**Kick-off: robot vacuum and mop**

Retail partners want a household robot that vacuums and wet-mops in one run, for flats with hard floors and low rugs. Their customers dislike emptying a cleaner every day and turning it over to do so. We plan 30,000 a year at a factory cost of 95 dollars, battery included.

**Size.** It must pass under furniture with 110 mm of clearance and turn on the spot in a 450 mm gap, soft bristles aside. Mass is at most 4 kg with an empty tank.

**Cleaning**
- At least 3,000 Pa of suction at the fan with the inlet closed.
- Room for 200 ml of dust and 200 ml of water.
- A mopped strip at least 200 mm wide, scrubbed hard enough for dried spots.
- Dust lifted from along skirting boards.

**Moving**
- At least 0.25 m/s on a hard floor.
- Door sills up to 18 mm, taken head-on.
- It plans its lanes in the dark, feels contact, and stops at stairs and when lifted.

**Power.** 14.4 V, rated at 65 W, three hours on a charge.

**Station.** It docks tail-first at our present station. This has two sprung contacts 54 mm apart and 57 mm above the floor, giving 19 V at 1 A, and a 38 kHz infrared beacon.

**Surroundings.** Indoors, 5 to 40 °C, with hair, grit and standing drops of water. Safety to IEC 60335-1 and 60335-2-2, battery to IEC 62133-2.

**Who makes it.** We are an appliance maker with our own assembly lines, toolroom and plastics shop. Around us are the usual suppliers: die casters, press shops, machine shops, spring and fastener makers, rubber and foam converters, sheet-metal and sintering firms, textile cutters, board assemblers, and makers of motors, sensors and battery packs.

# The design

**What the floor asks**

1. **Loads.** I budget 3.5 kg dry. With 200 ml of water that is 3.7 kg, or 36 N. The drive wheels should carry about 10 N each for grip and each mop about 4 N for scrubbing. The caster takes the remaining 8 N. At a friction of 0.6 the wheels can push with 12 N, and two stuck mops would resist with 4.8 N.

**Fitting a turning circle and a low sofa**

2. **Round body, wheels near the middle.** A square-fronted body 355 mm wide puts its corners about 250 mm from the axle line's centre, so it needs 500 mm to turn. The round one is limited by its mop pads: 141 mm to a pad's axis plus 64 mm of pad and fringe gives 205 mm, or 410 mm across.

3. **Laser turret for mapping.** A camera would save height but fails in the dark. The deck is at 82 mm and the turret adds 17 mm, making 99 mm.

4. **Dust out of the top, water out of the back.** The roller lies just behind the axle with the bin above it, under a lid that opens 115°. The tank slides out at the tail, and the blower sits over it. Neither job turns the robot over. The battery lies ahead of the axle and balances tank and blower.

**Keeping the wheels pressed down**

5. **Sprung gear arms.** Rigid wheels would lose grip whenever caster and mops stood on higher ground. Each wheel hangs on a 52 mm arm that swings about its own motor's axis, with 25 mm of drop and 1 mm of rise. The motor's lead leaves 9 mm from that axis, so it hardly moves as the arm swings.
   - The spring has 0.9 mm wire, 30 coils and a mean diameter of 7.1 mm: 79,000 × 0.9⁴ / (8 × 7.1³ × 30) = 0.60 N/mm.
   - Stretched by 30 mm it pulls 18 N. On a 27 mm lever that gives 9.3 N at the wheel, and the wheel's weight brings this to about 10 N. At full drop 5.9 N remains.

6. **Wheel gearing.** Three spur stages give 3.5 × 3.83 × 3.83 = 51.4. The motor's 6.5 mN m becomes 0.25 N m at 76% efficiency, or 7.3 N at each 70 mm tyre. At 4,500 rpm the robot does 0.32 m/s.

7. **Axle.** The hub overhangs its bearings on a 4 mm stainless axle. With the whole robot on one wheel and sliding sideways, (36 × 6.3 + 22 × 35) / 6.28 = 159 MPa, below the 205 MPa at which annealed 304 yields.

**Getting over a sill**

8. **A sill's edge meets no upright face on its way to the caster.** I allow 20 mm for an 18 mm sill. The bumper's foot stands at 21 mm. The strip under it rises at 30°, then the nose's ramp and the caster fork's dome hand the edge on to the roller.

**Scrubbing without a second machine**

9. **Two spinning pads.** A dragged cloth rubs at only 0.32 m/s. A disc at 180 rpm rubs at 0.85 m/s at its mean radius of 45 mm. The 125 mm pads stand 114 mm apart, so their fringes overlap and leave no dry stripe.

10. **One motor for both.** Two upright gearmotors would cost more and need about 40 mm of height, as the side brushes' drives do, and the tank bay has 32 mm. One twin-shaft motor lies flat and turns two brass worms of opposite hands on 30-tooth acetal wheels. Each mop gets 17 × 30 × 0.59 / 2 = 150 mN m. It needs 4 N × 0.6 × 45 mm = 108 mN m.

11. **Dry bay in the tank.** Motor and pump sit in a well inside the tank. A gasketed aluminium cover closes it and takes the motor's heat through a pad. Water falls through windows in the discs on to the cloth.

**Moving dust and air**

12. **Roller and side brushes.** The mouth is 152 mm wide, between the wheel wells. A gear stage and belt give 6.56 to 1, so the roller gets 56 mN m at about 1,140 rpm. The side brushes sweep 82 mm from their axes at 150 rpm, with 42 mN m.

13. **A bin that seals as it drops.** Filter and duct faces lean 5°, so lowering the bin wedges the gasket. Magnets draw it on to the throat seal.

**Sensing**

14. **Slow first, touch second.** Stopping from 0.32 m/s within the bumper's 4 mm would take 13 m/s², so the laser and a forward infrared sensor slow the robot first. Two shoulder switches feel front and flanks. Three infrared sensors watch for stairs, and a switch above each arm cuts the motors when a wheel hangs.

**Making 30,000 a year**

15. **Mouldings.** At this volume moulds pay for nearly every housing. ABS serves for most, with 2.3 mm walls outside and 1.6 mm in gearcases. Drafted sides and 3° shut-offs let the tools close without rubbing. Seats for ball bearings and shaft bushes in the mop, brush and roller gearcases are reamed.
16. **Gears.** Moulded acetal and nylon alternate, so unlike plastics meet in each spur mesh. One pinion fits all four wheel and side brush motors.
17. **Metal and soft parts.** Axles and caster stem are headed, leaf springs and contacts stamped, worms turned. Foams, felt and cloth are die-cut.
18. **Bought.** Motors, blower, laser unit, pump, 4S2P pack, filter, bearings, belt, connectors and screws.

**Leads.** They run from the main board in the nose. Forks carry those for the tail past the bin. Spring contacts feed the tank module, so there is no lead to unplug. Hoses are 2 × 4 mm silicone with 5 mm bends.

**Assembly**
- Build wheel arms, brush drives, roller drive and tank module on the bench.
- Fit windows, sensors, caster, leaf springs and bumper switches to the chassis.
- Lay in the arms, screw housings over them, add the drop switches and hook the springs.
- Add brush and roller drives, ducts, blower, main board and laser; plug in the leads.
- Fit the bumper and its strip, then the shell with six screws from below.
- Add battery, roller, guard, bin, tank, brushes and mops.

**Service**
- Bin, tank, roller, side brushes and mops come off by hand.
- Two screws open the battery door.

**Check against the brief**

The model doesn't yet have the changes still called for below: it has the 86 Wh pack, mops that don't lift, wheel motors geared 51.4 to 1 and held to 0.8 A, and motors planned to take 4.5 A in all at full power and 2 A on average, and it lacks the reversing rule and any way to be told where rugs lie.
- Height 110 mm: met, 99 mm.
- Turning gap 450 mm: met, 410 mm.
- Mass 4 kg: 3.5 kg budgeted; to be weighed.
- Suction 3,000 Pa: met, the blower is rated at 3,500 Pa.
- Dust 200 ml: met, about 260 ml after filter and handle.
- Water 200 ml: about 225 ml by estimate; to be tested by filling.
- Mopped strip 200 mm: met, 239 mm. Dried spots: to be tested.
- Skirting boards: reached at the flanks, where bristles pass the bumper by 13 mm. Head-on they end 2 mm short of it. Pick-up is to be tested.
- Speed 0.25 m/s: met, 0.32 m/s at rated motor speed.
- Sills of 18 mm: the nose rides up them, but belly and mops may drag on the edge; the climb is to be tested. A wheel needs 10 N × 31 mm = 0.31 N m, or 18 N × 31 mm = 0.56 N m if the mops lift: they balance the caster about the axle, so the wheels then carry all 36 N. The usual current limit of 0.8 A gives about 0.35 N m, and the climb can take 0.8 × 0.56 / 0.35 = 1.28 A. When a wheel slows, the controller must therefore allow its motor 1.3 A for up to 2 s, which gives 0.57 N m. That barely suffices, so a lower gearing has to be worked out; the speed has room for it. Torque alone won't do: the edge lies 31 mm ahead of the axle and 17 mm below it, so from a standstill a plain tyre would need a friction of 31 / 17 = 1.8. The test must show that the lugs hook on; if not, they must be deeper or the wheels larger. At a slant, a side brush arm meets the sill first.
- Dark, contact, lifting, stairs ahead and at the flanks: provided for; to be tested. Stairs behind: nothing watches for them when the robot reverses, and it could back over the edge. Its program must therefore let it reverse only over floor that the stair sensors have just crossed, even into the station: it drives up to that nose first, backs off, turns and docks. This brings the front sensor within 178.5 − 149.5 = 29 mm of the station's contacts, and the docked mops' axes stand 169.4 − 126.5 = 43 mm from them. The rule is to be tested at the head of a stair.
- 14.4 V: met, four cells in series. 65 W: missed at full power, as the motors alone take 4.5 A × 14.4 V = 64.8 W, and the laser adds 2 W, the pump 1 W and the electronics their share. The controller must cap the motors below 4.3 A; the exact cap is to be worked out.
- Three hours: missed at full power and at the planned mean. The pack's 86 Wh lasts 1 h 20 min at 65 W. Three hours needs a mean below 29 W. The motors' planned mean of 2 A takes 28.8 W, and with 3 W for laser and pump the pack lasts 2 h 43 min. Quiet mode must hold the motors below 1.8 A, less the electronics' share; to be tested. At 65 W it would take 195 Wh, 2.3 times this pack, for which the battery bay has no room. The retail partners must say before release whether quiet mode may count. If not, a bay for the larger pack has to be worked out.
- Station: contacts met, with 12 mm wide plates at its spacing and height. The tank stands 14 mm beyond them and the mops' fringes 21 mm; if the station lacks that room, the contacts must move out. Homing on the beacon is to be tested.
- Emptying without turning the robot over: met, the bin lifts out of the top. Whether 260 ml outlasts a day's dust is to be tested in homes.
- Heat, hair, grit and drops of water: to be tested. Wheel hubs overhang their bearing bosses, felt rings guard the side brush shafts and lip seals the mop shafts.
- Safety standards: to be tested. The battery door is V0 ABS and needs a tool.
- Cost of 95 dollars: not costed. The single mop motor, brushed drives and shared pinion serve it. So do mops that don't lift, at a price: the owner must take them off before rugs are cleaned.
- Hard floors and low rugs in one run: missed, as the mops would wet the rugs. Before release, either the mops must lift, at a height and cost to be worked out and with a skid to catch the tail that they now bear, or the retail partners must agree that rugs have a run of their own. Either way the robot must also be told where the rugs lie, or it will mop them: a sensor or another way has to be worked out for that.

design.py (build123d, millimetres) builds the pieces and their assembly, and ends with product, the parts list, where each made piece names the folder of its shop programs. Its other words: bodies: what moves as one, the first standing still; joins: how the copies of a body hold; joints: a tree, each at 0 in the pose drawn; stops: copies that meet at the end of a range; couples: gears, screws, belts and cables; followers: pushed along until they touch; rolls: how it runs on the floor; springs: their two ends; cables: drawn only; order: each copy with the way it comes from, and how far; show: about six seconds of the product at work; along: threaded on before the wire is fixed; bends: pressed aside as the other moves; limbs: a latch, tab or flap that bends as part of its piece; yearly: how many are made in a year; spec: the ratings, loads, sizes and flows of such a product; drives: what moves each axis. Part 1 of 4:

FILE: design.py
"""Robot vacuum with a lidar turret and two spinning mops. It stands on its wheels; the nose points to -y, and +x is its own left."""
import functools
import math

from build123d import *


SIDES = (1, -1)  # left, right

# Walls and levels
WALL = 2.3  # chassis, shell, bumper
THIN = 1.6  # gearcases
COVE, THIN_COVE = 1.1, 0.8  # radii of inside corners, about half the wall
SHUT_OFF = 3  # lean of an edge along which the parting steps
BELLY = 11  # ground clearance
FLOOR = BELLY + WALL
RIM = 18  # underside of the chassis' rear rim
NOSE_RIM = 20  # underside of its front rim
CURB = 24  # top of the wheel wells' curbs
DECK = 46.8  # ceiling of the tank bay
DECK_TOP = DECK + WALL
SHELL_TOP, TOP = 79.5, 82  # under and on the top cover
CEILING = SHELL_TOP - WALL
HEIGHT = 99

# Body
CHASSIS_R = 172
NOSE_R = 161.5
RAMP_R = (141, 151)  # the nose's ramp
RAMP_TOP = 17.5  # it begins above the underside of the bumper's strip
CHAMFER_R = (148, 157)  # the rear half's chamfer
SHELL_R = 174.5
SHELL_FOOT = 18.5
SKIRT_Y = 10  # the shell's skirt begins here, at its foot
WELLS = [(s * x, y) for x, y in ((70, -114), (152.5, 12.5), (131, 78)) for s in SIDES]  # screws of the shell
WELL_TOP = 62
CLIFFS = [(0, -149.5, 0), (152.2, -34, 78), (-152.2, -34, -78)]  # x, y, turn
CLIFF_WINDOW = (26, 6, 1.5)
CLIFF_FOOT, CLIFF_LIP = 13.2, 15.2  # underside of the sockets on the flanks; the front one's rear edge is bevelled below the lip
CLIFF_TOPS = (CURB + RAMP_TOP - CLIFF_FOOT, CURB, CURB)  # the front window is sunk into the ramp
VENT = (62, 104, 42, 66)  # y and z of the rear side vents
CONTACT_TURNS = (9, -9)  # charging contacts, from the tail
CONTACT_R, CONTACT_Z, CONTACT_FACE = 163, 65, 171  # radius of the screw, height, radius of the leg
CONTACT_W, CONTACT_T, CONTACT_BEND, CONTACT_LEG, CONTACT_HEEL, CONTACT_HOLE = 12, 0.5, 1.5, 15, 4, 3.2

# Screws for plastics: clearance and pilot holes
CLEAR, PILOT = 3.3, 2.3  # 2.9
SMALL_CLEAR, SMALL_PILOT = 2.5, 1.7  # 2.2

# Bumper
BUMPER_R = 177.3
BUFFER_R = 178.5
BUMPER_FOOT, BUMPER_END = 21, 1.5  # its foot clears a step of 20
BUMPER_TRAVEL = 4
STRIP_R = (156.8, 174.6)
STRIP_Z = (17, 19.2)
SKID, SKID_EDGE = 30, 1.3  # angle and edge of the strip's front, which turns up to the bumper's foot and lifts the nose onto a step
SKID_R = STRIP_R[1] - (BUMPER_FOOT - STRIP_Z[0]) / math.tan(math.radians(SKID))
GATE_FLAT = 0.3  # on the strip's front edge, it gives the gate's stub room behind the bumper
STRIP_SCREW_R, STRIP_SCREW_TURNS = 169.2, (12, 35, 60, 83)
STRIP_SEAT, STRIP_BOSS = 20.5, 22.5
GLIDE_X, GLIDE_TURNS = 2.3, (39, 66)  # ribs under the nose's rim, on which the strip slides
LUG_X, LUG_R = (38, 48), 159  # the strip's lugs run in slots of the chassis
RIDER_X, RIDER_Y = 24, -155.7  # ribs that ride on the chassis' rim
BUMP_TURN, BUMP_R, BUMP_Z = 57, 156, 35  # a switch faces outward at each shoulder, and feels the nose and its own flank
PADDLE = (-10.5, -3.5, 164.2)  # its sides from the switch's middle, and its face; 0.4 clear of the lever
SLEW_Y, SLEW_BACK, SLEW_GAP = -152, 0.8, 2.3  # a blow on the flank swings the bumper about its lugs, until a peg on the strip meets the rim
SLEW = math.degrees((SLEW_GAP - SLEW_BACK * math.cos(math.radians(BUMP_TURN))) / (-SLEW_Y * math.sin(math.radians(BUMP_TURN))))
LENS = (20, 38, 50)  # half width and z of the front window
AHEAD_Y, AHEAD_Z = -165, (LENS[1] + LENS[2]) / 2  # the obstacle sensor sits in a socket on the window
LEAF_AT, LEAF_Z, LEAF_WIDE, LEAF_T = (56, -140), 31, 8, 0.3
LEAF_BACK, LEAF_BENDS, LEAF_RUNS, LEAF_R = 6, (13, 55), (7, 25.2, 4), 1.5
LEAF_TAB, LEAF_HOLE = (-5, 4, 3.5), 2.4  # the tab's two sides and its end, from the screw

# Caster
CASTER_Y, CASTER_WELL, CASTER_ROOF = -122.5, 45, 36
CASTER_D, CASTER_W, TRAIL, CASTER_TURN = 24, 21, 8, -4
FORK_FOOT = 8  # the fork's dome runs down to its foot, and hands a step on to the roller
STEM_Z, STEM_CLIP, STEM_GROOVE = 25.5, 45.2, (4, 0.75)  # groove for DIN 6799 4
STEM = [(0, -1.5), (4, -1.5), (4, 0), (2.5, 0), (2.5, 21.6), (2.1, 22), (0, 22)]  # r, z; knurled in the fork

# Spur gears: each stage is a pinion of 12 teeth on a wheel
PINION, SHIFT = 12, 0.3
FIRST, SECOND, THIRD = (0.5, 42), (0.6, 46), (0.8, 46)  # module, teeth
SPANS = [module * (PINION + count) / 2 for module, count in (FIRST, SECOND, THIRD)]
PIN, PIN_SEAT, BUSH_SEAT = 2, 1.97, 11.97  # the seats are reamed in the gearcases of the brushes and the roller
GEAR_BORE, JOURNAL = PIN + 0.2, 7.8  # as moulded, on the pins and in the bushes of 8, with room for nylon to swell

# Drive wheels
TYRE_D, TYRE_W, TYRE_X, LUGS = 70, 21, 107, 18
AXLE_Y, AXLE_Z = -2.2, TYRE_D / 2
AXLE = [(0, -20.5), (1.7, -20.5), (2, -20.2), (2, -4.8), (2.48, -4.3), (2.48, 2), (3.25, 2), (3.25, 7.2), (2.48, 7.2), (2.48, 11.8), (2.2, 12.1), (0, 12.1)]  # r, z
AXLE_KNURLS, AXLE_CLIP, AXLE_GROOVE = [(-17.8, -8), (2.2, 7)], -18.75, (3.2, 0.65)  # under the hub and the gear; groove for DIN 6799 3.2
WHEEL_WELL = (106, 129, 144, -47.5, 22.3, 36.3)  # x of the inner side, the step and the outer side; y of the front, the step and the rear
ARM_X, ARM_W, ARM_SEAM = 128.6, 14, 8
ARM_END_R, ARM_PIVOT_R, SLEEVE_D, TRUNNION_D = 21.2, 15, 28.4, 8
PIVOT_Z, DROP, RISE = 41, 25, 1  # on the floor the wheels ride on their springs, so caster and mops bear the rest of the weight
GEAR_1 = (SPANS[0] * math.cos(math.radians(15)), SPANS[0] * math.sin(math.radians(15)))  # in the arm, from its pivot
GEAR_2 = (GEAR_1[0] + SPANS[1] * math.cos(math.radians(10)), GEAR_1[1] + SPANS[1] * math.sin(math.radians(10)))
ARM_L = GEAR_2[0] + math.sqrt(SPANS[2] ** 2 - GEAR_2[1] ** 2)
ARM_REST = math.degrees(math.asin((AXLE_Z - PIVOT_Z) / ARM_L))
ARM_SWING, ARM_BUMP = (math.degrees(math.asin((AXLE_Z + move - PIVOT_Z) / ARM_L)) - ARM_REST for move in (-DROP, RISE))
PIVOT_Y = AXLE_Y - ARM_L * math.cos(math.radians(ARM_REST))
ARM_SCREWS = [(-8.5, 0), (33, -11.8), (41.5, 20.5)]
HORN_L, HORN_LEAN, HORN_W, HORN_EYE = 27.5, 12, 6, 2.2  # the spring's lever on the arm
HORN_X = ARM_X + ARM_W - 2
HORN_Y, HORN_Z = PIVOT_Y - HORN_L * math.sin(math.radians(HORN_LEAN)), PIVOT_Z + HORN_L * math.cos(math.radians(HORN_LEAN))
HOOD_FRONT, HOOD_ROOF = -70, 61.5
HOOD_SCREWS = [(99.5, -72), (117, 43), (138, 29)]
ANCHOR_Y, ANCHOR_D, ANCHOR_TOP = 16.5, 4.9, HORN_Z + 4.2  # the spring's hook lies round this post, under a washer
SPRING_WIRE, SPRING_D, SPRING_COILS, SPRING_FREE = 0.9, 8, 30, 48  # wound open; its free length is taken inside the hooks
SPRING_SPAN = (ANCHOR_Y + ANCHOR_D / 2) - (HORN_Y + HORN_EYE / 2)  # the hooks bear in the horn's eye and on the back of the post
SPRING_L = ANCHOR_Y - HORN_Y - 6.5  # between horn and post
HORN_HANGS, TRIP_L = math.radians(-ARM_SWING - HORN_LEAN), 26.6  # a web on the horn trips the switch in the last 3 mm of the drop
DROP_SWITCH = (HORN_X - 11.3, PIVOT_Y + TRIP_L * math.sin(HORN_HANGS) + HORN_W / 2 * math.cos(HORN_HANGS) + 6.05, HOOD_ROOF + 2)
SWITCH_PITCH, SWITCH_T, SWITCH_HINGE, SWITCH_LIFT = 6.5, 5.8, (-5.4, 5.3), 12.5
SWITCH_PEG, SWITCH_PILOT = 1.95, 1.6  # each switch has a peg in its outer hole and a screw in the inner one

# Side brushes
BRUSH_X, BRUSH_Y, BRUSH_R, BRUSH_HUB, BRUSH_Z = 108, -94.5, 82, 24, 5.2
BRUSH_TURNS = {1: -97, -1: -88}
POD_Z = 8
BRUSH_CASE_Z, BRUSH_COVER_Z, BRUSH_CASE_TURN = 22.5, 38.8, 128
BRUSH_CASE_EARS = [(-17.5, 0), (44.5, 0)]
BRUSH_COVER_SCREWS = [(4, 14.4), (23, -14.4)]
SQUARE, STEADY = 5.4, 2.8  # the square that drives the hub; the cover's spigot in the shaft's upper end

# Battery
DOOR = (0.5, 80.5, -91, -8.5)
DOOR_SCREWS = [(-1.8, -15.5), (82.8, -15.5)]
DOOR_TABS = (18, 63)
BAY_ROOF = 52.5
BAY_SOCKET, SOCKET_Z = (73.4, -85.1), (46, 60)  # the pack is unplugged from below

# Roller
ROLLER_X, ROLLER_Y, ROLLER_Z = 9, 29, 19
ROLLER_R = ROLLER_Z + 1  # as they pass, a hard floor bends the bristles by 1, and the blades by 0.8
CORE_D, CORE_BORE, CORE_L, VEE = 22, 16.4, 146, -5
FOOT_W, FOOT_T, CAP_RIM, CAP_KEY = 4.4, 1.5, 3, 3  # the strips' feet lie in grooves, and their ends under the caps' rims
ROLLER_SQUARE, ROLLER_TIP = 5.9, -21.5
MOUTH = (-67, 85, 12, 45)
GUARD = (-79, 102.5, 0, 62.3)
GUARD_Z, LIP_Y = 4, 48.6
LATCHES, LATCH_W = (-49.5, 68.5), 21
GUARD_TOES = (-40, 58)
TUNNEL_Z, THROAT, THROAT_Z = 26, (-21, 39, 22.5, 36.5), 44.4
TUNNEL_SCREWS = [(-22, -5), (94, -5), (94, 67), (-76, 67)]
DRIVE_X, DRIVE_RISE, DRIVE_DEEP = -82.5, 30, 14.3  # the roller's gearcase
DRIVE_EARS = [(-30.3, 38), (47, 24)]  # y, z
DRIVE_SCREWS = [(14, 14.4), (38, -15.9), (49, 15.9)]
PULLEYS, BELT_TEETH, BELT_SPAN = (30, 16), 55, 31.69  # GT2

# Tank and mops
RECESS_Y, RECESS_Z, BAY_X, BAY_Y = 62.5, 15, 124, 84
TANK_Z, TANK_TOP, TANK_WALL, TANK_ARC = 14.5, 42, 1.8, (22.5, 160.5)  # the arc: y of its centre, radius
MOP_X, MOP_Y, PAD_D, PAD_HOLE, DISC_Z = 57, 126.5, 125, 39, 9
DRIP_R, TAPE_D, TAPE_T = (24, 34), (70, 104), 0.7  # the disc's windows under the nozzle; the tapes lie outside them
WORM_MODULE, WORM_D, WORM_L, WORM_TEETH, WORM_FACE, WORM_Z = 1, 8, 12, 30, 6, 30.3  # the module is the normal one
WORM_HELIX = math.degrees(math.asin(WORM_MODULE / WORM_D))  # the worm's lead angle, and the slant of the wheel's teeth
WORM_AXIAL = WORM_MODULE / math.cos(math.radians(WORM_HELIX))
WORM_Y = MOP_Y + (WORM_D + WORM_AXIAL * WORM_TEETH) / 2
WORM_LEAD, WORM_ROOT_GAP, WORM_BORE = math.pi * WORM_AXIAL, 0.76, 2.98
WHEEL_LEAD = WORM_LEAD * WORM_TEETH / math.tan(math.radians(WORM_HELIX))  # of the worm wheel's teeth
MOP_SCREWS = [(s * x, y) for x, y in ((33, 131.5), (74.5, WORM_Y)) for s in SIDES]
MOP_BEARINGS, MOP_SEAT, STUB_Z, HEXAGON = (21.6, 34), 18.97, (5, 27), 6  # bearings 6800 in reamed seats
PUMP_Y, PUMP_Z, NOZZLE, FILLER = 119.5, 27, (31, 114), (-100, 105)
HOSE_HOLE, HOSE_DIP, HOSE_SEAT = (27.6, 100, 37.2), 20, 3.7  # the suction hose is squeezed in a drilled hole below the weld
LID_TOP, COVER_Z, COVER_T = TANK_TOP + 2, TANK_TOP + 2.65, 1.2  # the tank's lid, and the cover over its motors
BAY_SCREWS = [(s * x, y) for x, y in ((32.6, 94), (84, 116), (86, 149), (35.6, 163.5)) for s in SIDES]
BAY_HEAD, BAY_CLEAR = 3.8, 2.4  # countersunk 2.2
DIRECTOR = (0.8, 0.4)  # width and height of the lid's ridges, which melt in the weld
TANK_RIM = TANK_TOP - DIRECTOR[1]
GASKET_SEAT = TANK_Z + 1.2  # sunk into the tank's floor round each mop's shaft
PUMP_PORTS, HOSE_BORE, HOSE_D, HOSE_BEND = [(5, 2), (15, 2)], 2, 4, 5  # outlet and inlet
HOSE_GRIP = (2.5, 4)  # bore and length of a hose's end, which is stretched over a barb of 3
COUPLER, COUPLER_PITCH, COUPLER_WINDOW, COUPLER_TAILS = (-42, 113), 15, (14.4, 10.4), 40.3  # spring contacts of the tank module, close to the rails that it hangs on
CATCH_X, CATCH_Y, CATCH_W, CATCH_L = -62, 92, 16, 26

# Air path
BIN = (76, 17.5, 81.3)  # half width, front, rear
BIN_Z = (22, 46.5, 76.5)  # bottom, step, top
SUMP = (64, 55)  # half width and front of the bin's deep part
FILTER_X, FILTER_Z, FILTER_DEEP = 45, DECK_TOP + 0.3, 18
HOOK_Y, HOOK_Z, BIN_MAGNETS = 49, 63, [(-40, ROLLER_Y), (58, ROLLER_Y)]  # the cover's hooks; the magnets draw the bin onto its gasket
MAGNET_SEAT, FLAP_Z = 6.1, BIN_Z[1] + 6
BLOWER_Y, BLOWER_Z, BLOWER_R = 128, 56.7, 32
BLOWER_EARS = [(-36, 122), (34, 142)]
INTAKE_Y, INTAKE_BACK, SEAL_LEAN, SEAL_GAP = 84.4, 95, 5, 2  # filter and duct lean back, and wedge the gasket of 3 as the bin goes down
BIN_SENSOR, FILTER_MAGNET = (-49, 90), (-42.3, 79)
INTAKE_SCREWS = [(52, 90.5), (-30, 150.5), (30, 150.5)]
EXHAUST = (40, 119, 96, 122, 74.9)  # x, y, top
EXHAUST_SCREWS = [(70, 91.5), (100, 126.5)]
DUCT_EAR = DECK_TOP + 7
SPEAKER = (-92, 112)

# Top
LIDAR_Y, LIDAR_Z, TURRET_D = -32, 62, 72
LIDAR_EARS = [(28, -62), (-28, -62), (36, -13), (-36, -13)]
TURRET_POST_R, TURRET_POSTS = 32.6, (90, 210, 330)
LID_R, LID_Z, HINGE_Y, HINGE_GAP = 140, 79.6, 14.5, 4
HINGE_PIN, TURRET_EDGE = 3, 3
LID_REST = (LIDAR_Y + TURRET_D / 2 - TURRET_EDGE - HINGE_Y, HEIGHT - TURRET_EDGE - LID_Z)  # the open lid leans on the turret's rounded edge
LID_OPEN = math.degrees(math.atan2(LID_REST[1], LID_REST[0]) - math.asin((TOP - LID_Z + TURRET_EDGE) / math.hypot(*LID_REST)))
COVER_R, COVER_SCREWS, CUP_Z = 166, [(s * x, y) for x, y in ((16, -134), (112, -62), (148, 30), (60, 146)) for s in SIDES], 72.7
FINGER = (20, 146.5, 157.5)  # half width and y of the dip at the lid's tab
LID_MAGNETS = [(60, 116), (-60, 116)]
SHELL_GATE = (0, -85)  # under the top cover
KEYS, KEY_POSTS, KEY_BOARD_Z = [(14, -112), (-14, -112)], [(30, -112), (-30, -112)], 70.6
BOARD, BOARD_Z, BOARD_T = (-62, 62, -147, -71), 61.5, 1.6
BOARD_HOLES = [(57, -76), (-57, -76), (45, -131), (-45, -131)]
KEY_BOARD, KEY_PLUG = (-35, 35, -122, -91), (22, -95.5)
PLUGS = {  # on the main board: x, y, turn
    "battery": (44, -88.5, 90), "front cliff": (-15, -143, 0), "ahead": (-26, -143, 0),
    **{name: (x, -75.5, 0) for name, x in (("lidar", 45), ("keys", 33.5), ("bin", 23), ("station", 12.5), ("charger", 3.5), ("blower", -8), ("tank", -22), ("speaker", -33), ("roller", -42))},
    **{f"{hand} {name}": (s * x, y, turn) for s, hand in zip(SIDES, ("left", "right"))
       for name, x, y, turn in (("wheel", 57.5, -103.5, 90), ("drop", 57.5, -114, 90), ("cliff", 57.5, -122.5, 90), ("brush", 57.5, -131.5, 90), ("bump", 47, -143, 0))}}
HARNESS_X, HARNESS_FORKS, HARNESS_Z = -91, (-37.5, 83.3), 62  # forks that carry the leads to the tail


# Outlines and features that all pieces use
def polar(r, turn, x=0, y=0):
    return x + r * math.cos(math.radians(turn)), y + r * math.sin(math.radians(turn))


def disc(d, x=0, y=0):
    return Sketch([Face(Wire.make_circle(d / 2, Plane((x, y, 0))))])


def discs(d, points):
    return [disc(d, x, y) for x, y in points]


def poly(*points):
    """An outline through the points; a third number rounds that corner."""
    face = Face(Wire.make_polygon([p[:2] for p in points]))
    for x, y, r in (p for p in points if len(p) > 2 and p[2]):
        face = face.fillet_2d(r, [face.vertices().sort_by_distance((x, y, 0))[0]])
    return Sketch([face if face.normal_at().Z > 0 else -face])


def rect(x0, x1, y0, y1, r=0):
    return poly((x0, y0, r), (x1, y0, r), (x1, y1, r), (x0, y1, r))


def around(x, y, wide, deep, r=0):
    return rect(x - wide / 2, x + wide / 2, y - deep / 2, y + deep / 2, r)


def both(*points):
    """An outline from its left half."""
    return poly(*points, *[(-p[0], *p[1:]) for p in reversed(points)])


def hexagon(flats):
    return poly(*[polar(flats / math.sqrt(3), 60 * k) for k in range(6)])


def wrap(circles, grow=0):
    """The outline that a band takes, anticlockwise round circles (x, y, r); one of negative radius presses it in."""
    circles = [(Vector(x, y), r + grow) for x, y, r in circles]
    turns = [math.degrees(math.atan2((b - a).Y, (b - a).X) - math.acos((ra - rb) / (b - a).length)) for (a, ra), (b, rb) in zip(circles, circles[1:] + circles[:1])]
    spot, edges = lambda k, turn: Vector(polar(circles[k][1], turn)) + circles[k][0], []
    for k, (_, r) in enumerate(circles):
        sweep = (turns[k] - turns[k - 1]) % 360 - 360 * (r < 0)
        edges += [Edge.make_three_point_arc(spot(k, turns[k - 1]), spot(k, turns[k] - sweep / 2), spot(k, turns[k])), Edge.make_line(spot(k, turns[k]), spot((k + 1) % len(circles), turns[k]))]
    return Sketch([Face(Wire(edges))])


def prism(sketch, z0, z1, draft=0):
    """The sketch at z0, drawn to z1; its sides lean in by the draft."""
    way, solids = Vector(0, 0, 1 if z1 > z0 else -1), []
    for face in [f for s in (sketch if isinstance(sketch, list) else [sketch]) for f in s.faces()]:
        solid = Solid.extrude(Pos(0, 0, z0) * face, way * abs(z1 - z0))
        sides = [f for f in solid.faces() if abs(f.normal_at().Z) < 0.5]
        solids.append(solid.draft(sides, Plane((0, 0, z0), z_dir=way), draft) if draft else solid)
    return Part(solids)


def box(x0, x1, y0, y1, z0, z1):
    return prism(rect(x0, x1, y0, y1), z0, z1)


def across(sketch, x0, x1, draft=0):
    """A side view (y, z), drawn from x0 to x1."""
    return Plane.YZ.location * prism(sketch, x0, x1, draft)


def leaning(sketch, x0, x1, z0, z1, draft=1):
    """The same, with ends that lean in from z0 toward z1."""
    return common(across(sketch, x0 - 1, x1 + 1), prism(rect(x0, x1, -200, 200), z0, z1, draft))


def lean(high):
    """How far a shut-off leans over that height."""
    return high * math.tan(math.radians(SHUT_OFF))


def eased(shape, z, r):
    """The shape, with the outline of its faces at the level z rounded."""
    rims = lambda solid: [edge for face in solid.faces().filter_by(Plane.XY) if abs(face.center().Z - z) < 1e-3 for edge in face.edges()]
    return Part([solid.fillet(r, rims(solid)) for solid in shape.solids()])


def flared(shape, z, r):
    """The shape, with a fillet round its end at the level z, where it meets a floor or a roof."""
    plate = box(-200, 200, -200, 200, z, z + (1 if shape.center().Z < z else -1))
    whole = (shape + plate).solid()
    foot = [edge for face in whole.faces().filter_by(Plane.XY) for wire in face.inner_wires() for edge in wire.edges() if abs(edge.center().Z - z) < 1e-3]
    return Part([whole.fillet(r, foot)]) - plate


def cove(y, z, way, x0, x1):
    """A fillet along x, where a wall at y that faces that way stands on a floor at z."""
    return across(poly((y - way, z - 1), (y + 2 * way, z - 1), (y + 2 * way, z), (y, z, COVE), (y - 0.02 * way, z + 2), (y - way, z + 2)), x0, x1)


def rounded(shape, r, *points):
    """The shape, with the edges rounded that pass nearest to the points, and those that run on from them."""
    solid = shape.solid()
    nearest = lambda point: min(solid.edges(), key=lambda edge: edge.distance_to(point))
    return Part([solid.fillet(r, [nearest(point) for point in points])])


def turned(*points):
    """A profile (r, z), revolved about z."""
    return Part([Solid.revolve(Plane.XZ.location * poly(*points).face(), 360, Axis.Z)])


def common(a, b):
    return Part(a.intersect(b).solids())


def put(*shapes):
    add([solid for shape in shapes for solid in shape.solids()])


def cut(*shapes):
    add([solid for shape in shapes for solid in shape.solids()], mode=Mode.SUBTRACT)


def blend(part, r, *points):
    """Rounds those corners of the part that is being built."""
    add(rounded(part, r, *points), mode=Mode.REPLACE)


def pad(sketch, z0, z1, draft=1):
    put(prism(sketch, z0, z1, draft))


def pocket(sketch, z0, z1, draft=1):
    cut(prism(sketch, z0, z1, draft))


def post(points, d, tip, root):
    """Round posts, d across at their tip."""
    return prism(discs(d, points), tip, root, -0.6)


def holes(points, d, mouth, end):
    return prism(discs(d, points), mouth, end)


def pilots(points, d, mouth, end):
    """Cored holes for screws that cut their own thread."""
    return prism(discs(d, points), mouth, end, 0.6)


def seats(points, d, mouth, end, land=2.8):
    """Bores that grip: a lead-in, a drafted length, and a plain land at the bottom."""
    way = math.copysign(1, end - mouth)
    wide = d / 2 + (abs(end - mouth) - land) * math.tan(math.radians(1))
    bore = turned((0, mouth), (wide + 0.3, mouth), (wide, mouth + 0.3 * way), (d / 2, end - land * way), (d / 2, end), (0, end))
    return Part([(Pos(x, y) * bore).solid() for x, y in points])


def drill_for(d):
    return round(d - 0.1, 1) if d < 13 else round(d) - 0.5


def reamed(points, d, mouth, end):
    """Plain seats with a lead-in; the drill's point leaves their shoulder."""
    way, drill = math.copysign(1, end - mouth), drill_for(d)
    bore = turned((0, mouth), (d / 2 + 0.3, mouth), (d / 2, mouth + 0.3 * way), (d / 2, end), (drill / 2, end), (0, end + 0.3 * drill * way))
    return Part([(Pos(x, y) * bore).solid() for x, y in points])


def flip(side, shape):
    """The left-hand shape, or its mirror image."""
    return shape if side > 0 else shape.mirror(Plane.YZ)


def pair(shape):
    return [flip(side, shape) for side in SIDES]


def teeth(module, count, shift=0):
    """Involute teeth of 20 degrees, the first on +x, thinned for a backlash of 0.2 module in the pair."""
    pressure, pitch = math.radians(20), module * count / 2
    base, tip, root = pitch * math.cos(pressure), pitch + module * (1 + shift), pitch - module * (1.25 - shift)
    involute = lambda angle: math.tan(angle) - angle
    half = lambda r: math.degrees((math.pi / 2 + 2 * shift * math.tan(pressure) - 0.1) / count + involute(pressure) - involute(math.acos(min(base / r, 1))))
    start, edges = max(base, root), []
    radii = [start, 0.6 * start + 0.4 * tip, tip]
    for k in range(count):
        turn = 360 * k / count
        rise, fall = [polar(r, turn - half(r)) for r in radii], [polar(r, turn + half(r)) for r in reversed(radii)]
        gap = [fall[-1], polar(root, turn + half(start)), polar(root, turn + 360 / count - half(start)), polar(start, turn + 360 / count - half(start))]
        edges += [Edge.make_three_point_arc(*rise), Edge.make_line(rise[-1], fall[0]), Edge.make_three_point_arc(*fall)]
        edges += [Edge.make_line(a, b) for a, b in zip(gap, gap[1:]) if math.dist(a, b) > 1e-6]
    return Sketch([Face(Wire(edges))])


def gear_wheel(stage):
    return teeth(*stage, -SHIFT)


def gear_pinion(stage):
    return teeth(stage[0], PINION, SHIFT)


def meshed(turn, count, here, there):
    """How the pinion at there stands, if the wheel of count teeth at here stands at turn."""
    line = math.degrees(math.atan2(there[1] - here[1], there[0] - here[0]))
    return line + 180 + 180 / PINION - (turn - line) * count / PINION


def pulley(count):
    """GT2 pulley, 2 mm pitch, with a groove on +x."""
    r = count / math.pi - 0.26
    return disc(2 * r) - [Rot(0, 0, 360 * k / count) * poly((r + 0.2, -0.8), (r + 0.2, 0.8), (r - 0.8, 0.5, 0.4), (r - 0.8, -0.5, 0.4)) for k in range(count)]


# Frames of the mechanisms
def arm_frame(side):
    return Plane((side * ARM_X, PIVOT_Y, PIVOT_Z), x_dir=(0, *polar(1, ARM_REST)), z_dir=(side, 0, 0)).location


def brush_frame(side):
    return Pos(side * BRUSH_X, BRUSH_Y) * Rot(0, 0, -90 - side * (BRUSH_CASE_TURN - 90))


def on(frame, x, y, z=0):
    return tuple((frame * Pos(x, y, z)).position)


DRIVE_FRAME = Plane((DRIVE_X, ROLLER_Y, ROLLER_Z), x_dir=(0, *polar(1, 180 - DRIVE_RISE)), z_dir=(-1, 0, 0)).location
ROLLER_FRAME = Pos(ROLLER_X, ROLLER_Y, ROLLER_Z)
HOSE_FRAME = Pos(*HOSE_HOLE) * Rot(0, 90 + HOSE_DIP, 0)
SHOULDER = Rot(0, 0, BUMP_TURN)  # the left one, turned from the nose
SEAL_FRAME = Pos(0, INTAKE_Y, DECK_TOP) * Rot(90 - SEAL_LEAN, 0, 0)
CASTER_FRAME = Pos(0, CASTER_Y) * Rot(0, 0, CASTER_TURN)
STRIP_SCREWS = [polar(STRIP_SCREW_R, -90 + side * turn) for turn in STRIP_SCREW_TURNS for side in SIDES]
TURRET_SCREWS = [polar(TURRET_POST_R, turn, 0, LIDAR_Y) for turn in TURRET_POSTS]
CONTACT_SCREWS = [polar(CONTACT_R, 90 + turn) for turn in CONTACT_TURNS]
MOPS = [(side * MOP_X, MOP_Y) for side in SIDES]
ANCHORS = [(side * HORN_X, ANCHOR_Y) for side in SIDES]
COUPLER_SCREWS = [(COUPLER[0], COUPLER[1] + side * COUPLER_PITCH / 2) for side in SIDES]


# Chassis
def podded(z, rear, pod):
    """All above z and ahead of rear, with a pod under each side brush."""
    return box(-200, 200, -200, rear, z, 90) + pair(Pos(BRUSH_X, BRUSH_Y) * Rot(0, 0, 150) * pod)


def chassis_envelope(nose_top, tail_top):
    """All that lies above the underside."""
    nose = turned((0, 2 * BELLY - RAMP_TOP), (2 * RAMP_R[0] - RAMP_R[1], 2 * BELLY - RAMP_TOP), (RAMP_R[1], RAMP_TOP), (RAMP_R[1] + 0.1, NOSE_RIM, THIN_COVE), (NOSE_R, NOSE_RIM), (NOSE_R, nose_top), (0, nose_top))
    tail = turned((0, BELLY), (CHAMFER_R[0], BELLY), (CHAMFER_R[1], RIM, COVE), (CHASSIS_R, RIM), (CHASSIS_R, tail_top), (0, tail_top))
    return common(nose, podded(BELLY, 1, turned((0, POD_Z), (26, POD_Z, 6), (31.3, BELLY + 0.5), (0, BELLY + 0.5)))) + common(tail, prism(both((160.5, 1), (160.5, 5.5), (200, 26), (200, 200)), 0, 90))


def wheel_well(front, grow=0, corner=1, nook=0):
    inner, step, outer, _, middle, rear = WHEEL_WELL
    r = corner + grow
    return poly((inner - grow, front - grow, r), (outer + grow, front - grow, r), (outer + grow, middle + grow, r), (step + grow, middle + grow, nook), (step + grow, rear + grow, r), (inner - grow, rear + grow, r))


def wheel_opening():
    return prism(wheel_well(WHEEL_WELL[3]), CURB, 9, 0.5)


def tank_bay(top):
    return prism(both((BAY_X, BAY_Y, 1.6), (BAY_X, 99), (BAY_X + 3.6, 106), (BAY_X + 4, 116), (BAY_X + 4, 260)), 10, top, 0.5)


def bay_corners():
    """The bay's side walls end on two leaning faces, which touch the rim."""
    turn = math.degrees(math.asin((BAY_X + 4) / CHASSIS_R))
    ahead = across(poly((-300, 0), (CHASSIS_R + 0.3, 0), (CHASSIS_R + 0.3 - lean(60), 60), (-300, 60)), -300, 300)
    return common(*[Rot(0, 0, side * turn) * ahead for side in SIDES])


def rail_slots():
    """The bay's side walls end under these, as rails for the tank."""
    return pair(prism(rect(BAY_X - 0.4, BAY_X + 8, BAY_Y + 0.6, 106.5), TANK_TOP - 0.1, DECK_TOP + 3, -SHUT_OFF))


def bulge_room():
    return poly((13, FLOOR), (19.5, 6.5, COVE), (39.5, 6.5, COVE), (43.5, FLOOR))


def door_outline(grow=0):
    x0, x1, y0, y1 = DOOR
    return rect(x0 - grow, x1 + grow, y0 - grow, y1 + grow, 3.5 + grow) + discs(10 + 2 * grow, DOOR_SCREWS) + rect(LATCHES[1] - LATCH_W / 2 - grow, LATCHES[1] + LATCH_W / 2 + grow, y1 - 2, y1 + 1.8 + grow)


def guard_opening():
    x0, x1, y0, _ = GUARD
    return poly((x0 - 0.25, y0 - 0.25, 2), (x1 + 0.25, y0 - 0.25, 2), (x1 + 0.25, RECESS_Y), (x0 - 0.25, RECESS_Y))


def lug_slot(side):
    return flip(side, prism((rect(*LUG_X, -170, -140) & disc(2 * LUG_R)) - disc(2 * STRIP_R[0], 0, BUMPER_TRAVEL), NOSE_RIM - 0.1, NOSE_RIM + 3))


def cliff_places(sketch):
    return [Pos(x, y) * Rot(0, 0, turn) * sketch for x, y, turn in CLIFFS]


def front_opening():
    return prism(cliff_places(around(0, 0, *CLIFF_WINDOW))[0], CLIFF_TOPS[0], CLIFF_LIP, 1)


def leaf_seat(side):
    """Height of the boss under a leaf spring's tab; the right-hand spring lies upside down."""
    return LEAF_Z - LEAF_R - LEAF_T if side > 0 else LEAF_Z + LEAF_WIDE + LEAF_R


def make_chassis():
    x0, x1, y0, y1 = DOOR
    inside = Pos(0, 0, 1) * scale(chassis_envelope(80, 80), 0.998, about=(0, 0, 0))  # ends within the floor
    clipped = lambda *shapes: [common(solid, inside) for shape in shapes for solid in shape.solids()]
    hubs = [(side * BRUSH_X, BRUSH_Y) for side in SIDES]
    with BuildPart() as chassis:
        # dished floor, with a pod under each side brush
        put(chassis_envelope(NOSE_RIM + WALL, RIM + WALL))
        cut(common(turned((0, 8.7), (133.2, 8.7), (148.7, 18.8, COVE), (148.9, 25), (0, 25)), podded(FLOOR, 1 + WALL, turned((0, POD_Z + WALL), (25.3, POD_Z + WALL), (30.5, FLOOR + 0.5), (0, FLOOR + 0.5)))))
        cut(common(turned((0, FLOOR), (147.2, FLOOR, COVE), (158.9, 22.4), (0, 22.4)), box(-200, 200, 1 + WALL, 200, 0, 30)))
        glides = pair(rect(GLIDE_X - 0.5, GLIDE_X + 0.5, 1 - NOSE_R, -RAMP_R[1])) + [Rot(0, 0, side * turn) * rect(-0.7, 0.7, 1 - NOSE_R, -RAMP_R[1]) for turn in GLIDE_TURNS for side in SIDES]
        pad(glides, NOSE_RIM, STRIP_Z[1] + 0.2, 0)
        # bulge under the roller's gearcase
        put(across(poly((12.5, BELLY), (18.5, 4.5, 3), (41.5, 4.5, 3), (46, BELLY)), -104.5, GUARD[0]))
        cut(across(bulge_room(), -102, GUARD[0]))
        # recess for the mops, and the tank bay under the rear deck
        recess = lambda grow: both((BAY_X + grow, RECESS_Y - grow, 18 + grow), (BAY_X + grow, BAY_Y + 2))
        put(*clipped(prism(recess(WALL), BELLY + 1.5, RECESS_Z + WALL)))
        bay = prism(both((BAY_X + WALL, BAY_Y - WALL), (BAY_X + WALL, 98.4), (BAY_X + 6, 105.5), (BAY_X + 6.5, 200)) & disc(2 * CHASSIS_R - 1), BELLY + 2, DECK_TOP, 0.5)
        put(*clipped(common(bay, bay_corners())))
        pocket(recess(0), BELLY - 1, RECESS_Z, 0)
        put(*pair(prism(rect(BAY_X + 0.3, BAY_X + 5, WELLS[4][1], BAY_Y - 0.5), FLOOR - 0.3, DECK_TOP, 0.6)))
        x, y = BAY_X + 0.4, BAY_Y - WALL + 0.1
        put(*pair(prism(poly((x + 1, y - 2), (x + 1, y + 1), (x - 2, y + 1), (x - 2, y), (x, y, COVE), (x, y - 2)), RECESS_Z + 1, DECK_TOP, 0.6)))
        cut(rounded(tank_bay(DECK), COVE, (0, BAY_Y, DECK)), *rail_slots())
        put(cove(BAY_Y - WALL + 0.04, RECESS_Z + WALL, -1, -BAY_X, BAY_X))
        y = CATCH_Y  # sprung catch of the tank
        pocket(around(CATCH_X, y - 2.5 + CATCH_L / 2, CATCH_W + 2.4, CATCH_L) - around(CATCH_X, y - 1.3 + CATCH_L / 2, CATCH_W, CATCH_L), DECK_TOP, DECK, 0)
        put(across(poly((y - 0.8, DECK), (y + 1.1, DECK - 1.9), (y + 1.9, DECK - 1.9), (y + 6.8, DECK)), CATCH_X - 6, CATCH_X + 6))
        pocket(around(*COUPLER, 14.3, 8.3), DECK_TOP, DECK, 0)
        put(post(COUPLER_SCREWS, 4.6, DECK_TOP + 3, DECK_TOP))
        cut(pilots(COUPLER_SCREWS, SMALL_PILOT, DECK_TOP + 3, DECK))
        # wheel wells, with the lower halves of the arms' bearings
        put(*pair(clipped(prism(wheel_well(HOOD_FRONT, 2.1), POD_Z + 1.5, CURB, 0.5) - prism(wheel_well(HOOD_FRONT), CURB, 9, 0.5))[0]))
        for x, d, high in ((WHEEL_WELL[0] - 1, SLEEVE_D, 6), (WHEEL_WELL[2] + 1, TRUNNION_D, 1.5)):
            half = d / 2 - 0.3 + lean(PIVOT_Z - CURB)
            saddle = poly((PIVOT_Y - half, CURB), (PIVOT_Y + half, CURB), *[(PIVOT_Y + way * (half - lean(PIVOT_Z - high - CURB)), PIVOT_Z - high) for way in SIDES])
            put(*pair(leaning(saddle, x - 0.85, x + 0.85, CURB, PIVOT_Z, 0.5) - across(disc(d + 0.3, PIVOT_Y, PIVOT_Z), x - 2, x + 2)))
        # sockets of the side brushes and cliff sensors, caster well, screw wells
        put(prism(discs(29.6, hubs), NOSE_RIM, 13.5, 1), *clipped(prism(discs(29.8, hubs), 9.5, BRUSH_CASE_Z, 0.5)))
        front, *flanks = cliff_places(around(0, 0, 30, 9.2, 3))
        put(prism(flanks, NOSE_RIM, CLIFF_FOOT, 1), prism(flanks, NOSE_RIM, CURB, 1))
        put(prism(front, NOSE_RIM, RAMP_TOP, 1), *clipped(prism(front, NOSE_RIM, CLIFF_FOOT, 1)), prism(front, NOSE_RIM, CLIFF_TOPS[0], 1))
        put(*clipped(prism(disc(CASTER_WELL + 4, 0, CASTER_Y), BELLY + 1.5, CASTER_ROOF + WALL, 1), prism(discs(12.6, WELLS), BELLY + 1.5, WELL_TOP, 0.6)))
        blend(chassis.part, COVE, (0, CASTER_Y + CASTER_WELL / 2 + 2, FLOOR), *[(x, y + 6.3, FLOOR) for x, y in WELLS[:2]])
        put(*pair(clipped(prism(around(147.2, WELLS[2][1], 4, 8.4), BELLY + 1.5, CURB, 1))[0]))
        put(*pair(Rot(0, 0, 90) * cove(2 - WHEEL_WELL[0], FLOOR, 1, HOOD_FRONT + 8, WHEEL_WELL[5] - 2)))
        # battery bay and the door's seat
        put(*clipped(prism(door_outline(WALL), POD_Z + 1.5, FLOOR + 2)), flared(eased(prism(rect(x0, x1, y0, y1 - 0.5, 3), FLOOR + 2, BAY_ROOF + WALL, 0.5), BAY_ROOF + WALL, 1), FLOOR + 2, COVE))
        put(prism(discs(14, DOOR_SCREWS), FLOOR, 17.5), post(DOOR_SCREWS, 6, 27, FLOOR))
        put(prism([around(x, -4, LATCH_W + 4.6, 9) for x in LATCHES], FLOOR - 1, 16.3))
        pocket(door_outline(0.25), POD_Z - 1, BELLY + 2, 0)
        cut(eased(prism(rect(x0 + 2, x1 - 2, y0 + 2, y1 - 2.5, 1.5), BELLY + 2, BAY_ROOF, 0.5), BAY_ROOF, 1), prism(discs(10.5, DOOR_SCREWS), BELLY + 2, 15.2))
        cut(*[box(x - 5.3, x + 5.3, y0 - 3, y0 + 2.5, FLOOR, 15.6) + box(x - 5.3, x + 5.3, y0 - 0.25, y0 + 2.5, BELLY + 1, 15.6) for x in DOOR_TABS])
        pocket(around(*BAY_SOCKET, 9.2, 5.2), BAY_ROOF - 1, BAY_ROOF + WALL, 0)
        pocket(around(*BAY_SOCKET, 5, 6.6), BAY_ROOF - 1, BAY_ROOF, 0)  # a flat seat for the socket's ears
        for wall, face in ((y0 + 1.5, -84.8), (y1 - 2, -15.2)):  # ribs that locate the pack
            put(*[common(prism(around(x, wall, 1.6, 16), BAY_ROOF + 1, 22, 0.5), across(poly((wall, 24), (face, 30), (face + 0.05 * (face - wall), BAY_ROOF + 1), (wall, BAY_ROOF + 1)), 0, 90)) for x in (28, 53)])
        # openings
        cut(*pair(wheel_opening()), prism(guard_opening(), 4, 18), prism([around(x, -3, LATCH_W, 7) for x in LATCHES], BELLY - 1, 14), *map(lug_slot, SIDES))
        cut(*pair(across(poly((WHEEL_WELL[3] + 0.4, 20.4), (WHEEL_WELL[3] + 0.4, 23), (WHEEL_WELL[3] - 4.4, 23)), 137, WHEEL_WELL[2] - 0.6)))  # clears the arm when it hangs
        cut(prism(discs(26, hubs), 7, BRUSH_CASE_Z + 1, 0.5), front_opening())
        front, *flanks = cliff_places(around(0, 0, *CLIFF_WINDOW))
        cut(prism(flanks, CURB, 13, 1), prism(front, CLIFF_LIP, BELLY, -45))
        cut(eased(prism(disc(CASTER_WELL, 0, CASTER_Y), BELLY - 1, CASTER_ROOF, 1), CASTER_ROOF, COVE), prism(discs(9, WELLS), BELLY - 1, WELL_TOP - WALL, 0.6), holes(WELLS, CLEAR, WELL_TOP, WELL_TOP - 3))
        cut(prism(around(*CLIFFS[0][:2], 30, 6.4), CLIFF_TOPS[0], CASTER_ROOF + 3, -0.5))
        put(post([(0, CASTER_Y)], 9, STEM_CLIP - 0.2, CASTER_ROOF - 0.8))
        blend(chassis.part, COVE, (0, CASTER_Y + 4.6, CASTER_ROOF + WALL))
        cut(holes([(0, CASTER_Y)], 5.2, STEM_CLIP, CASTER_ROOF - 1))
        blend(chassis.part, THIN_COVE, *[(side * (BRUSH_X - 11), BRUSH_Y + 10, POD_Z + WALL) for side in SIDES])
        # floor ribs and the harness' forks
        ribs = [rect(start, end, y - 0.7, y + 0.7) for y, start, end in ((-97, -57.7, -17.3), (-76, -80, 1.5), (-55, -88.4, 1.5), (HARNESS_FORKS[0], -88.4, 1.5), (-13, -80, -17.3))]
        ribs += [rect(x - 0.7, x + 0.7, front, rear) for x, front, rear in ((-87.7, -55.7, -24), (-57, -97.7, -12.3), (-18, -97.7, -12.3))]
        pad([sum(ribs[1:], ribs[0]), rect(87, 88.4, -70, -24)], FLOOR - 0.2, FLOOR + 9, 0.5)
        pad(pair(rect(WHEEL_WELL[0] + 2, WHEEL_WELL[0] + 3.4, 38, RECESS_Y - 1.5)), FLOOR - 1, FLOOR + 3)
        for y, foot in zip(HARNESS_FORKS, (FLOOR - 1, DECK_TOP - 1)):
            put(prism(around(HARNESS_X, y, 14, 1.6), HARNESS_Z + 11, foot, -0.5) - prism(around(HARNESS_X, y, 8, 6), HARNESS_Z, HARNESS_Z + 12, -1))
        # bosses (where, top, foot)
        on_bay = lambda points: [p for p in points if p[0] > 0 and p[1] > y0]
        off_bay = lambda points: [p for p in points if p not in on_bay(points)]
        bosses = [([(s * x, y) for x, y in HOOD_SCREWS for s in SIDES], CURB, POD_Z + 1), (TUNNEL_SCREWS[:2], TUNNEL_Z, FLOOR - 1), (TUNNEL_SCREWS[2:], TUNNEL_Z, RECESS_Z + 1),
                  ([on(brush_frame(s), *p)[:2] for p in BRUSH_CASE_EARS for s in SIDES], BRUSH_CASE_Z + 7, POD_Z + 1),
                  *[([(DRIVE_X - 5, y)], z, FLOOR - 1) for y, z in DRIVE_EARS], (INTAKE_SCREWS + EXHAUST_SCREWS, DUCT_EAR, DECK + 1), (CONTACT_SCREWS, CONTACT_Z, DECK + 1),
                  (on_bay(LIDAR_EARS), LIDAR_Z, BAY_ROOF + 1), (off_bay(LIDAR_EARS), LIDAR_Z, FLOOR - 1), (on_bay(BOARD_HOLES), BOARD_Z, BAY_ROOF + 1), (off_bay(BOARD_HOLES), BOARD_Z, FLOOR - 1)]
        put(*clipped(*[post(points, 5.8, top, foot) for points, top, foot in bosses]))
        leaves = [([(s * LEAF_AT[0], LEAF_AT[1])], leaf_seat(s)) for s in SIDES]
        put(*clipped(*[post(point, 5, top, FLOOR - 1) for point, top in leaves]))
        cut(*[pilots(points, PILOT, top, max(top - 10, foot - 0.2)) for points, top, foot in bosses], *[pilots(point, SMALL_PILOT, top, top - 6.6) for point, top in leaves], pilots(DOOR_SCREWS, PILOT, 15.2, 25))
        # seats of the small parts
        x, y, z = SWITCH_PITCH / 2, -BUMP_R, BUMP_Z
        put(*pair(SHOULDER * (prism(around(1, y, 9, 2.4) + disc(4.4, -x, y), z, NOSE_RIM + 1, -0.5) + holes([(x, y)], SWITCH_PEG, z, z + 3))))
        cut(*pair(SHOULDER * pilots([(-x, y)], SWITCH_PILOT, z, z - 5)))
        x, y = LEAF_AT  # ribs behind the leaf springs' heels keep them from turning on their screws
        put(*clipped(*pair(prism(rect(x + LEAF_TAB[1] + 0.5, x + LEAF_TAB[1] + 2.1, y - LEAF_BACK + 0.25, y + 3), LEAF_Z + LEAF_WIDE - 1, FLOOR - 1, -0.5))))
        put(*[Rot(0, 0, turn) * prism(rect(-5, 5, CONTACT_FACE - 2.4, CONTACT_FACE), DECK_TOP - 1, CONTACT_Z - 2, 0.5) for turn in CONTACT_TURNS])
        put(prism(disc(31.6, *SPEAKER) - disc(28.2, *SPEAKER), DECK_TOP, DECK_TOP + 4, 1), prism(rect(EXHAUST[0] + 0.2, EXHAUST[0] + 1.8, EXHAUST[2] + 2.3, EXHAUST[3] - 2.3), DECK_TOP, BLOWER_Z - 0.2, 0.5))
        blend(chassis.part, THIN_COVE, (SPEAKER[0], SPEAKER[1] - 15.8, DECK_TOP))
    return chassis.part

def make_battery_door():
    x0, x1, y0, _ = DOOR
    with BuildPart() as door:
        pad(door_outline(), BELLY, BELLY + 2, 0)
        pad(discs(10, DOOR_SCREWS), BELLY + 2, 15.2, 0)
        put(*[across(poly((y0 + 0.1, BELLY + 1), (y0 + 2.2, BELLY + 1), (y0 + 2.2, 15), (y0 - 2, 15), (y0 - 2, 14), (y0 + 0.1, FLOOR + 0.1)), x - 5, x + 5) for x in DOOR_TABS])
        pocket(rect(x0 + 3.5, x1 - 3, -79.5, -20, 1), BELLY, BELLY + 0.3, 0)  # field for the rating label
        cut(holes(DOOR_SCREWS, 6.2, BELLY, 13.6), holes(DOOR_SCREWS, CLEAR, BELLY, 16))
    return door.part


def make_battery_foam():
    with BuildPart() as foam:
        pad(around(0, 0, 64, 50, 3), 0, 3, 0)
    return foam.part


def make_cliff_window():
    with BuildPart() as window:
        pad(around(0, 0, *CLIFF_WINDOW), 0, -10.5)
        pad(around(0, 0, 29, 6, 1), 0, 1.2, 0)
        pocket(around(0, 0, 23.6, 3.6, 0.4), 1.2, -9.3, 0.5)
    return window.part


# Shell, lid and turret
def shell_cone(inset, top, r=0):
    """The skirt's outside, or a face inset from it."""
    return Rot(0, 0, -90) * turned((0, SHELL_FOOT - 1), (SHELL_R - inset, SHELL_FOOT - 1), (SHELL_R - inset - (top - SHELL_FOOT + 1) * math.tan(math.radians(1)), top, r), (0, top))


def vent_window(grow=0, draft=0):
    y0, y1, z0, z1 = VENT
    return across(rect(y0 - grow, y1 + grow, z0 - grow, z1 + grow, 4 + grow), 130, 220, draft)


def tail_notches():
    """Openings for the charging contacts and the station's receiver."""
    notch = lambda half, top: prism(rect(-half, half, 168, 220), top, DECK - 1, -SHUT_OFF)
    return [Rot(0, 0, turn) * notch(CONTACT_W / 2 + 0.2, CONTACT_Z + 1) for turn in CONTACT_TURNS] + [notch(13.3, DECK_TOP + 6.2)]


def tank_notch():
    return prism(rect(-BAY_X - 4, BAY_X + 4, 100, 260), DECK, SHELL_FOOT - 2, -SHUT_OFF)


def bumper_room():
    """All that lies under the deck and ahead of the skirt, whose ends lean forward with the bumper's."""
    return across(poly((-220, SHELL_FOOT - 1), (SKIRT_Y + lean(1), SHELL_FOOT - 1), (SKIRT_Y - lean(CEILING - SHELL_FOOT), CEILING), (-220, CEILING)), -220, 220)


def tub_room():
    """All that lies ahead of the tub's open back, which leans, and steps over the chassis' deck."""
    step, low, high = DECK_TOP + 0.3, BIN[2] + 0.4, BIN[2] + 3.1
    return across(poly((0, 10), (low - lean(step - 10), 10), (low, step), (high, step), (high + lean(TOP - step), TOP), (0, TOP)), -100, 100)


def hinge_grooves(way):
    """The lid's pins lie half in the shell and half in the top cover."""
    return pair(across(disc(HINGE_PIN + 0.3, HINGE_Y, LID_Z) + around(HINGE_Y, LID_Z + way, HINGE_PIN + 0.3, 2), LID_R - 1, LID_R + 5.3))


def bin_well():
    """The bin's room in the shell's tub, and the way of its filter; the tub's front takes the gasket's push."""
    (half, front, rear), (low, step, _) = BIN, BIN_Z
    window = leaning(rect(rear, rear + 8, DECK_TOP + 0.3, SHELL_TOP), -FILTER_X - 3.7, FILTER_X + 3.7, SHELL_TOP, DECK, SHUT_OFF)
    well = lambda wide, start, bottom: eased(prism(rect(-wide, wide, start, rear + 1.8, 3), SHELL_TOP, bottom, 0.5), bottom, 1)
    return common(well(half + 2.9, front - 0.2, step - 0.3) + well(SUMP[0] + 0.4, SUMP[1] - 0.5, low) + window, tub_room())


def throat_outline(grow):
    x0, x1, y0, y1 = THROAT
    return rect(x0 - grow, x1 + grow, y0 - grow, y1 + grow, 4)


def make_shell():
    half, front, rear = BIN
    dip = lambda grow: rect(-FINGER[0] - grow, FINGER[0] + grow, FINGER[1] - grow, FINGER[2] + grow, 4 + grow)
    with BuildPart() as shell:
        rear_half = prism(rect(-200, 200, SKIRT_Y - lean(CEILING - SHELL_FOOT), 200), CEILING, 90, 1) + box(-200, 200, 0, 200, SHELL_FOOT, CEILING)
        put(common(shell_cone(0, SHELL_TOP, 4) - shell_cone(WALL, CEILING, 1.7), rear_half) - bumper_room())
        put(common(turned((0, CEILING), (168, CEILING), (167.9, SHELL_TOP, 1.5), (0, SHELL_TOP)), box(-200, 200, -200, SKIRT_Y + 2, 0, 90)))  # the deck overhangs the bumper
        cut(tank_notch(), *tail_notches(), *pair(vent_window()))
        put(*pair(prism(rect(159.2, 161.6, -1, 20), CEILING, 23, 0.5)))  # closes the gap behind the bumper's ends
        put(post(WELLS, 6.4, WELL_TOP, CEILING), post(KEY_POSTS, 5, KEY_BOARD_Z + BOARD_T, CEILING), prism(discs(8.5, COVER_SCREWS), CEILING, CUP_Z, 1))
        # a tub keeps dust and fingers from the works when the bin is out; the chassis and the intake duct close its back
        tub = lambda wide, start, bottom: common(prism(both((wide, start, 4), (wide, rear + 10)), CEILING, bottom, 0.5), tub_room())
        put(tub(half + 4.7, front - 2, THROAT_Z + 0.1), tub(SUMP[0] + 2.2, SUMP[1] - 2.3, BIN_Z[0] - 1.7))
        blend(shell.part, COVE, (0, front - 2, CEILING), (0, SUMP[1] - 2, THROAT_Z + 0.1))
        cut(bin_well(), prism([throat_outline(3.6), *discs(10, BIN_MAGNETS)], THROAT_Z, BIN_Z[1]))
        # the dip for a finger, and the lid's hinge and magnets
        put(prism(dip(WALL), CEILING, CEILING - 3, 1))
        cut(prism(dip(0), SHELL_TOP, SHELL_TOP - 3, 1))
        cut(*pair(box(LID_R - 8, LID_R - 0.4, HINGE_Y - HINGE_GAP, HINGE_Y + 3, 76, TOP)), *hinge_grooves(1), box(-LID_R + 1, LID_R - 1, HINGE_Y - HINGE_GAP, HINGE_Y + 0.5, SHELL_TOP - 1.2, TOP))
        cut(holes(COVER_SCREWS, 5.4, SHELL_TOP, CUP_Z + 1.7), holes(COVER_SCREWS, SMALL_CLEAR, CEILING, CUP_Z), holes(LID_MAGNETS, MAGNET_SEAT, LID_Z, LID_Z - 1.6))
        # ribs, and holes for the lidar, the keys and the screws
        pad(pair(rect(99.3, 100.7, -110, 70)) + pair(rect(103, 150, 52.3, 53.7)), CEILING, CEILING - 2.5, 0)
        cut(holes([(0, LIDAR_Y)], 56, SHELL_TOP, CEILING), holes(KEYS, 14.4, SHELL_TOP, CEILING), holes(TURRET_SCREWS, 5, SHELL_TOP, CEILING))
        cut(pilots(WELLS, PILOT, WELL_TOP, CEILING), pilots(KEY_POSTS, SMALL_PILOT, KEY_BOARD_Z, CEILING + 0.6))
    return shell.part


def make_top_cover():
    with BuildPart() as cover:
        put(turned((0, SHELL_TOP), (COVER_R, SHELL_TOP), (COVER_R - 0.05, TOP, 1), (0, TOP)))
        pocket((disc(2 * LID_R + 0.8) & rect(-200, 200, HINGE_Y - HINGE_GAP, 200)) + rect(-FINGER[0], FINGER[0], 120, FINGER[2], 4), TOP, SHELL_TOP, 0)
        put(prism(disc(59, 0, LIDAR_Y), TOP, TOP + 3, 1), post(COVER_SCREWS, 5, CUP_Z + 1.7, SHELL_TOP))
        cut(prism(disc(55.8, 0, LIDAR_Y), TOP + 3, SHELL_TOP, 1), holes(KEYS, 14.4, TOP, SHELL_TOP), holes(TURRET_SCREWS, SMALL_CLEAR, TOP, SHELL_TOP))
        cut(pilots(COVER_SCREWS, SMALL_PILOT, CUP_Z, SHELL_TOP + 0.6), *hinge_grooves(-1))
        pocket(disc(10, *SHELL_GATE), SHELL_TOP, SHELL_TOP + 0.6, 45)  # clears the stub of the shell's sprue
    return cover.part


def make_vent(side):
    y0, y1, z0, _ = VENT
    with BuildPart() as vent:
        put(flip(side, common(shell_cone(0, TOP) - shell_cone(WALL, TOP + 1), vent_window(0, 0.7))))
        put(flip(side, common(shell_cone(WALL, TOP) - shell_cone(WALL + 1.4, TOP + 1), vent_window(2.5) - vent_window(-2))))
        cut(flip(side, across([around(y, z, 16, 2.5, 0.9) for y in (y0 + 12, y1 - 12) for z in (z0 + 4.8 + 4.8 * k for k in range(4))], 165, 130, 0.7)))
    return vent.part


def make_lid():
    with BuildPart() as lid:
        pad(disc(2 * LID_R) & rect(-200, 200, HINGE_Y, 200), LID_Z, TOP, 0)
        fillet(lid.faces().sort_by(Axis.Z)[-1].edges().filter_by(GeomType.CIRCLE), 1)
        put(*pair(across(disc(4.6, HINGE_Y, LID_Z), LID_R - 7.5, LID_R - 0.9) + across(disc(HINGE_PIN, HINGE_Y, LID_Z), LID_R - 1, LID_R + 5)))
        pad(rect(-18, 18, LID_R - 5, FINGER[1] + 3, 3), LID_Z, TOP - 0.6, 0)  # finger tab
        cut(holes(LID_MAGNETS, MAGNET_SEAT, LID_Z, LID_Z + 1.5))
    return lid.part


def make_turret_cap():
    r, posts = TURRET_D / 2, [polar(TURRET_POST_R, turn) for turn in TURRET_POSTS]
    with BuildPart() as cap:
        put(turned((0, 93.5), (r, 93.5), (r - 0.1, HEIGHT, TURRET_EDGE), (0, HEIGHT)))
        cut(turned((0, 93.5), (r - 2, 93.5), (r - 2.1, HEIGHT - 2, 1), (0, HEIGHT - 2)))
        put(post(posts, 6, TOP, HEIGHT - 1.5))
        cut(pilots(posts, SMALL_PILOT, TOP, TOP + 8.5))
    return cap.part


def make_keypad():
    with BuildPart() as keypad:
        pad(rect(-35, 35, KEYS[0][1] - 9.5, KEYS[0][1] + 9.5, 4), CEILING - 1, CEILING, 0)
        put(*[Pos(x, y) * turned((0, CEILING), (7, CEILING), (6.9, TOP + 0.6, 1), (0, TOP + 0.6)) for x, y in KEYS])
        pocket(discs(11, KEYS), CEILING - 1, TOP - 1)
        pad(discs(4, KEYS), TOP - 1, KEY_BOARD_Z + BOARD_T + 5.4)  # plungers over the tact switches
        cut(holes(KEY_POSTS, 4.9, CEILING - 1, CEILING))
    return keypad.part


def make_main_board():
    with BuildPart() as board:
        pad(rect(*BOARD, 3), 0, BOARD_T, 0)
        cut(holes(BOARD_HOLES, 3.2, 0, BOARD_T))
    return board.part


def make_key_board():
    with BuildPart() as board:
        pad(rect(*KEY_BOARD, 2), 0, BOARD_T, 0)
        cut(holes(KEY_POSTS, 2.7, 0, BOARD_T))
    return board.part


def make_contact():
    """Its origin is the screw hole, on the foot's underside."""
    t, r, back = CONTACT_T, CONTACT_BEND, CONTACT_FACE - CONTACT_R
    with BuildPart() as contact:
        put(across(poly((-CONTACT_HEEL, 0), (back, 0, r), (back, -CONTACT_LEG), (back + t, -CONTACT_LEG), (back + t, t, r + t), (-CONTACT_HEEL, t)), -CONTACT_W / 2, CONTACT_W / 2))
        cut(holes([(0, 0)], CONTACT_HOLE, -1, 1))
    return contact.part


# Bumper
def bumper_cone(inset, top, r=0):
    return Rot(0, 0, 90) * turned((0, RIM), (BUMPER_R - inset, RIM), (BUMPER_R - inset - (top - RIM) * math.tan(math.radians(1)), top, r), (0, top))


def bumper_front(inset):
    """All that lies ahead of the bumper's leaning ends, or of a face inset from them."""
    end = lambda z: (BUMPER_END - inset - lean(z - BUMPER_FOOT), z)
    return across(poly((-220, BUMPER_FOOT - inset), end(BUMPER_FOOT - inset), end(90), (-220, 90)), -220, 220)


def bumper_hollow():
    return rounded(common(bumper_cone(WALL, CEILING - 0.4 - WALL, 2.7), bumper_front(2)), COVE, *[(side * 180, BUMPER_END, AHEAD_Z) for side in SIDES])
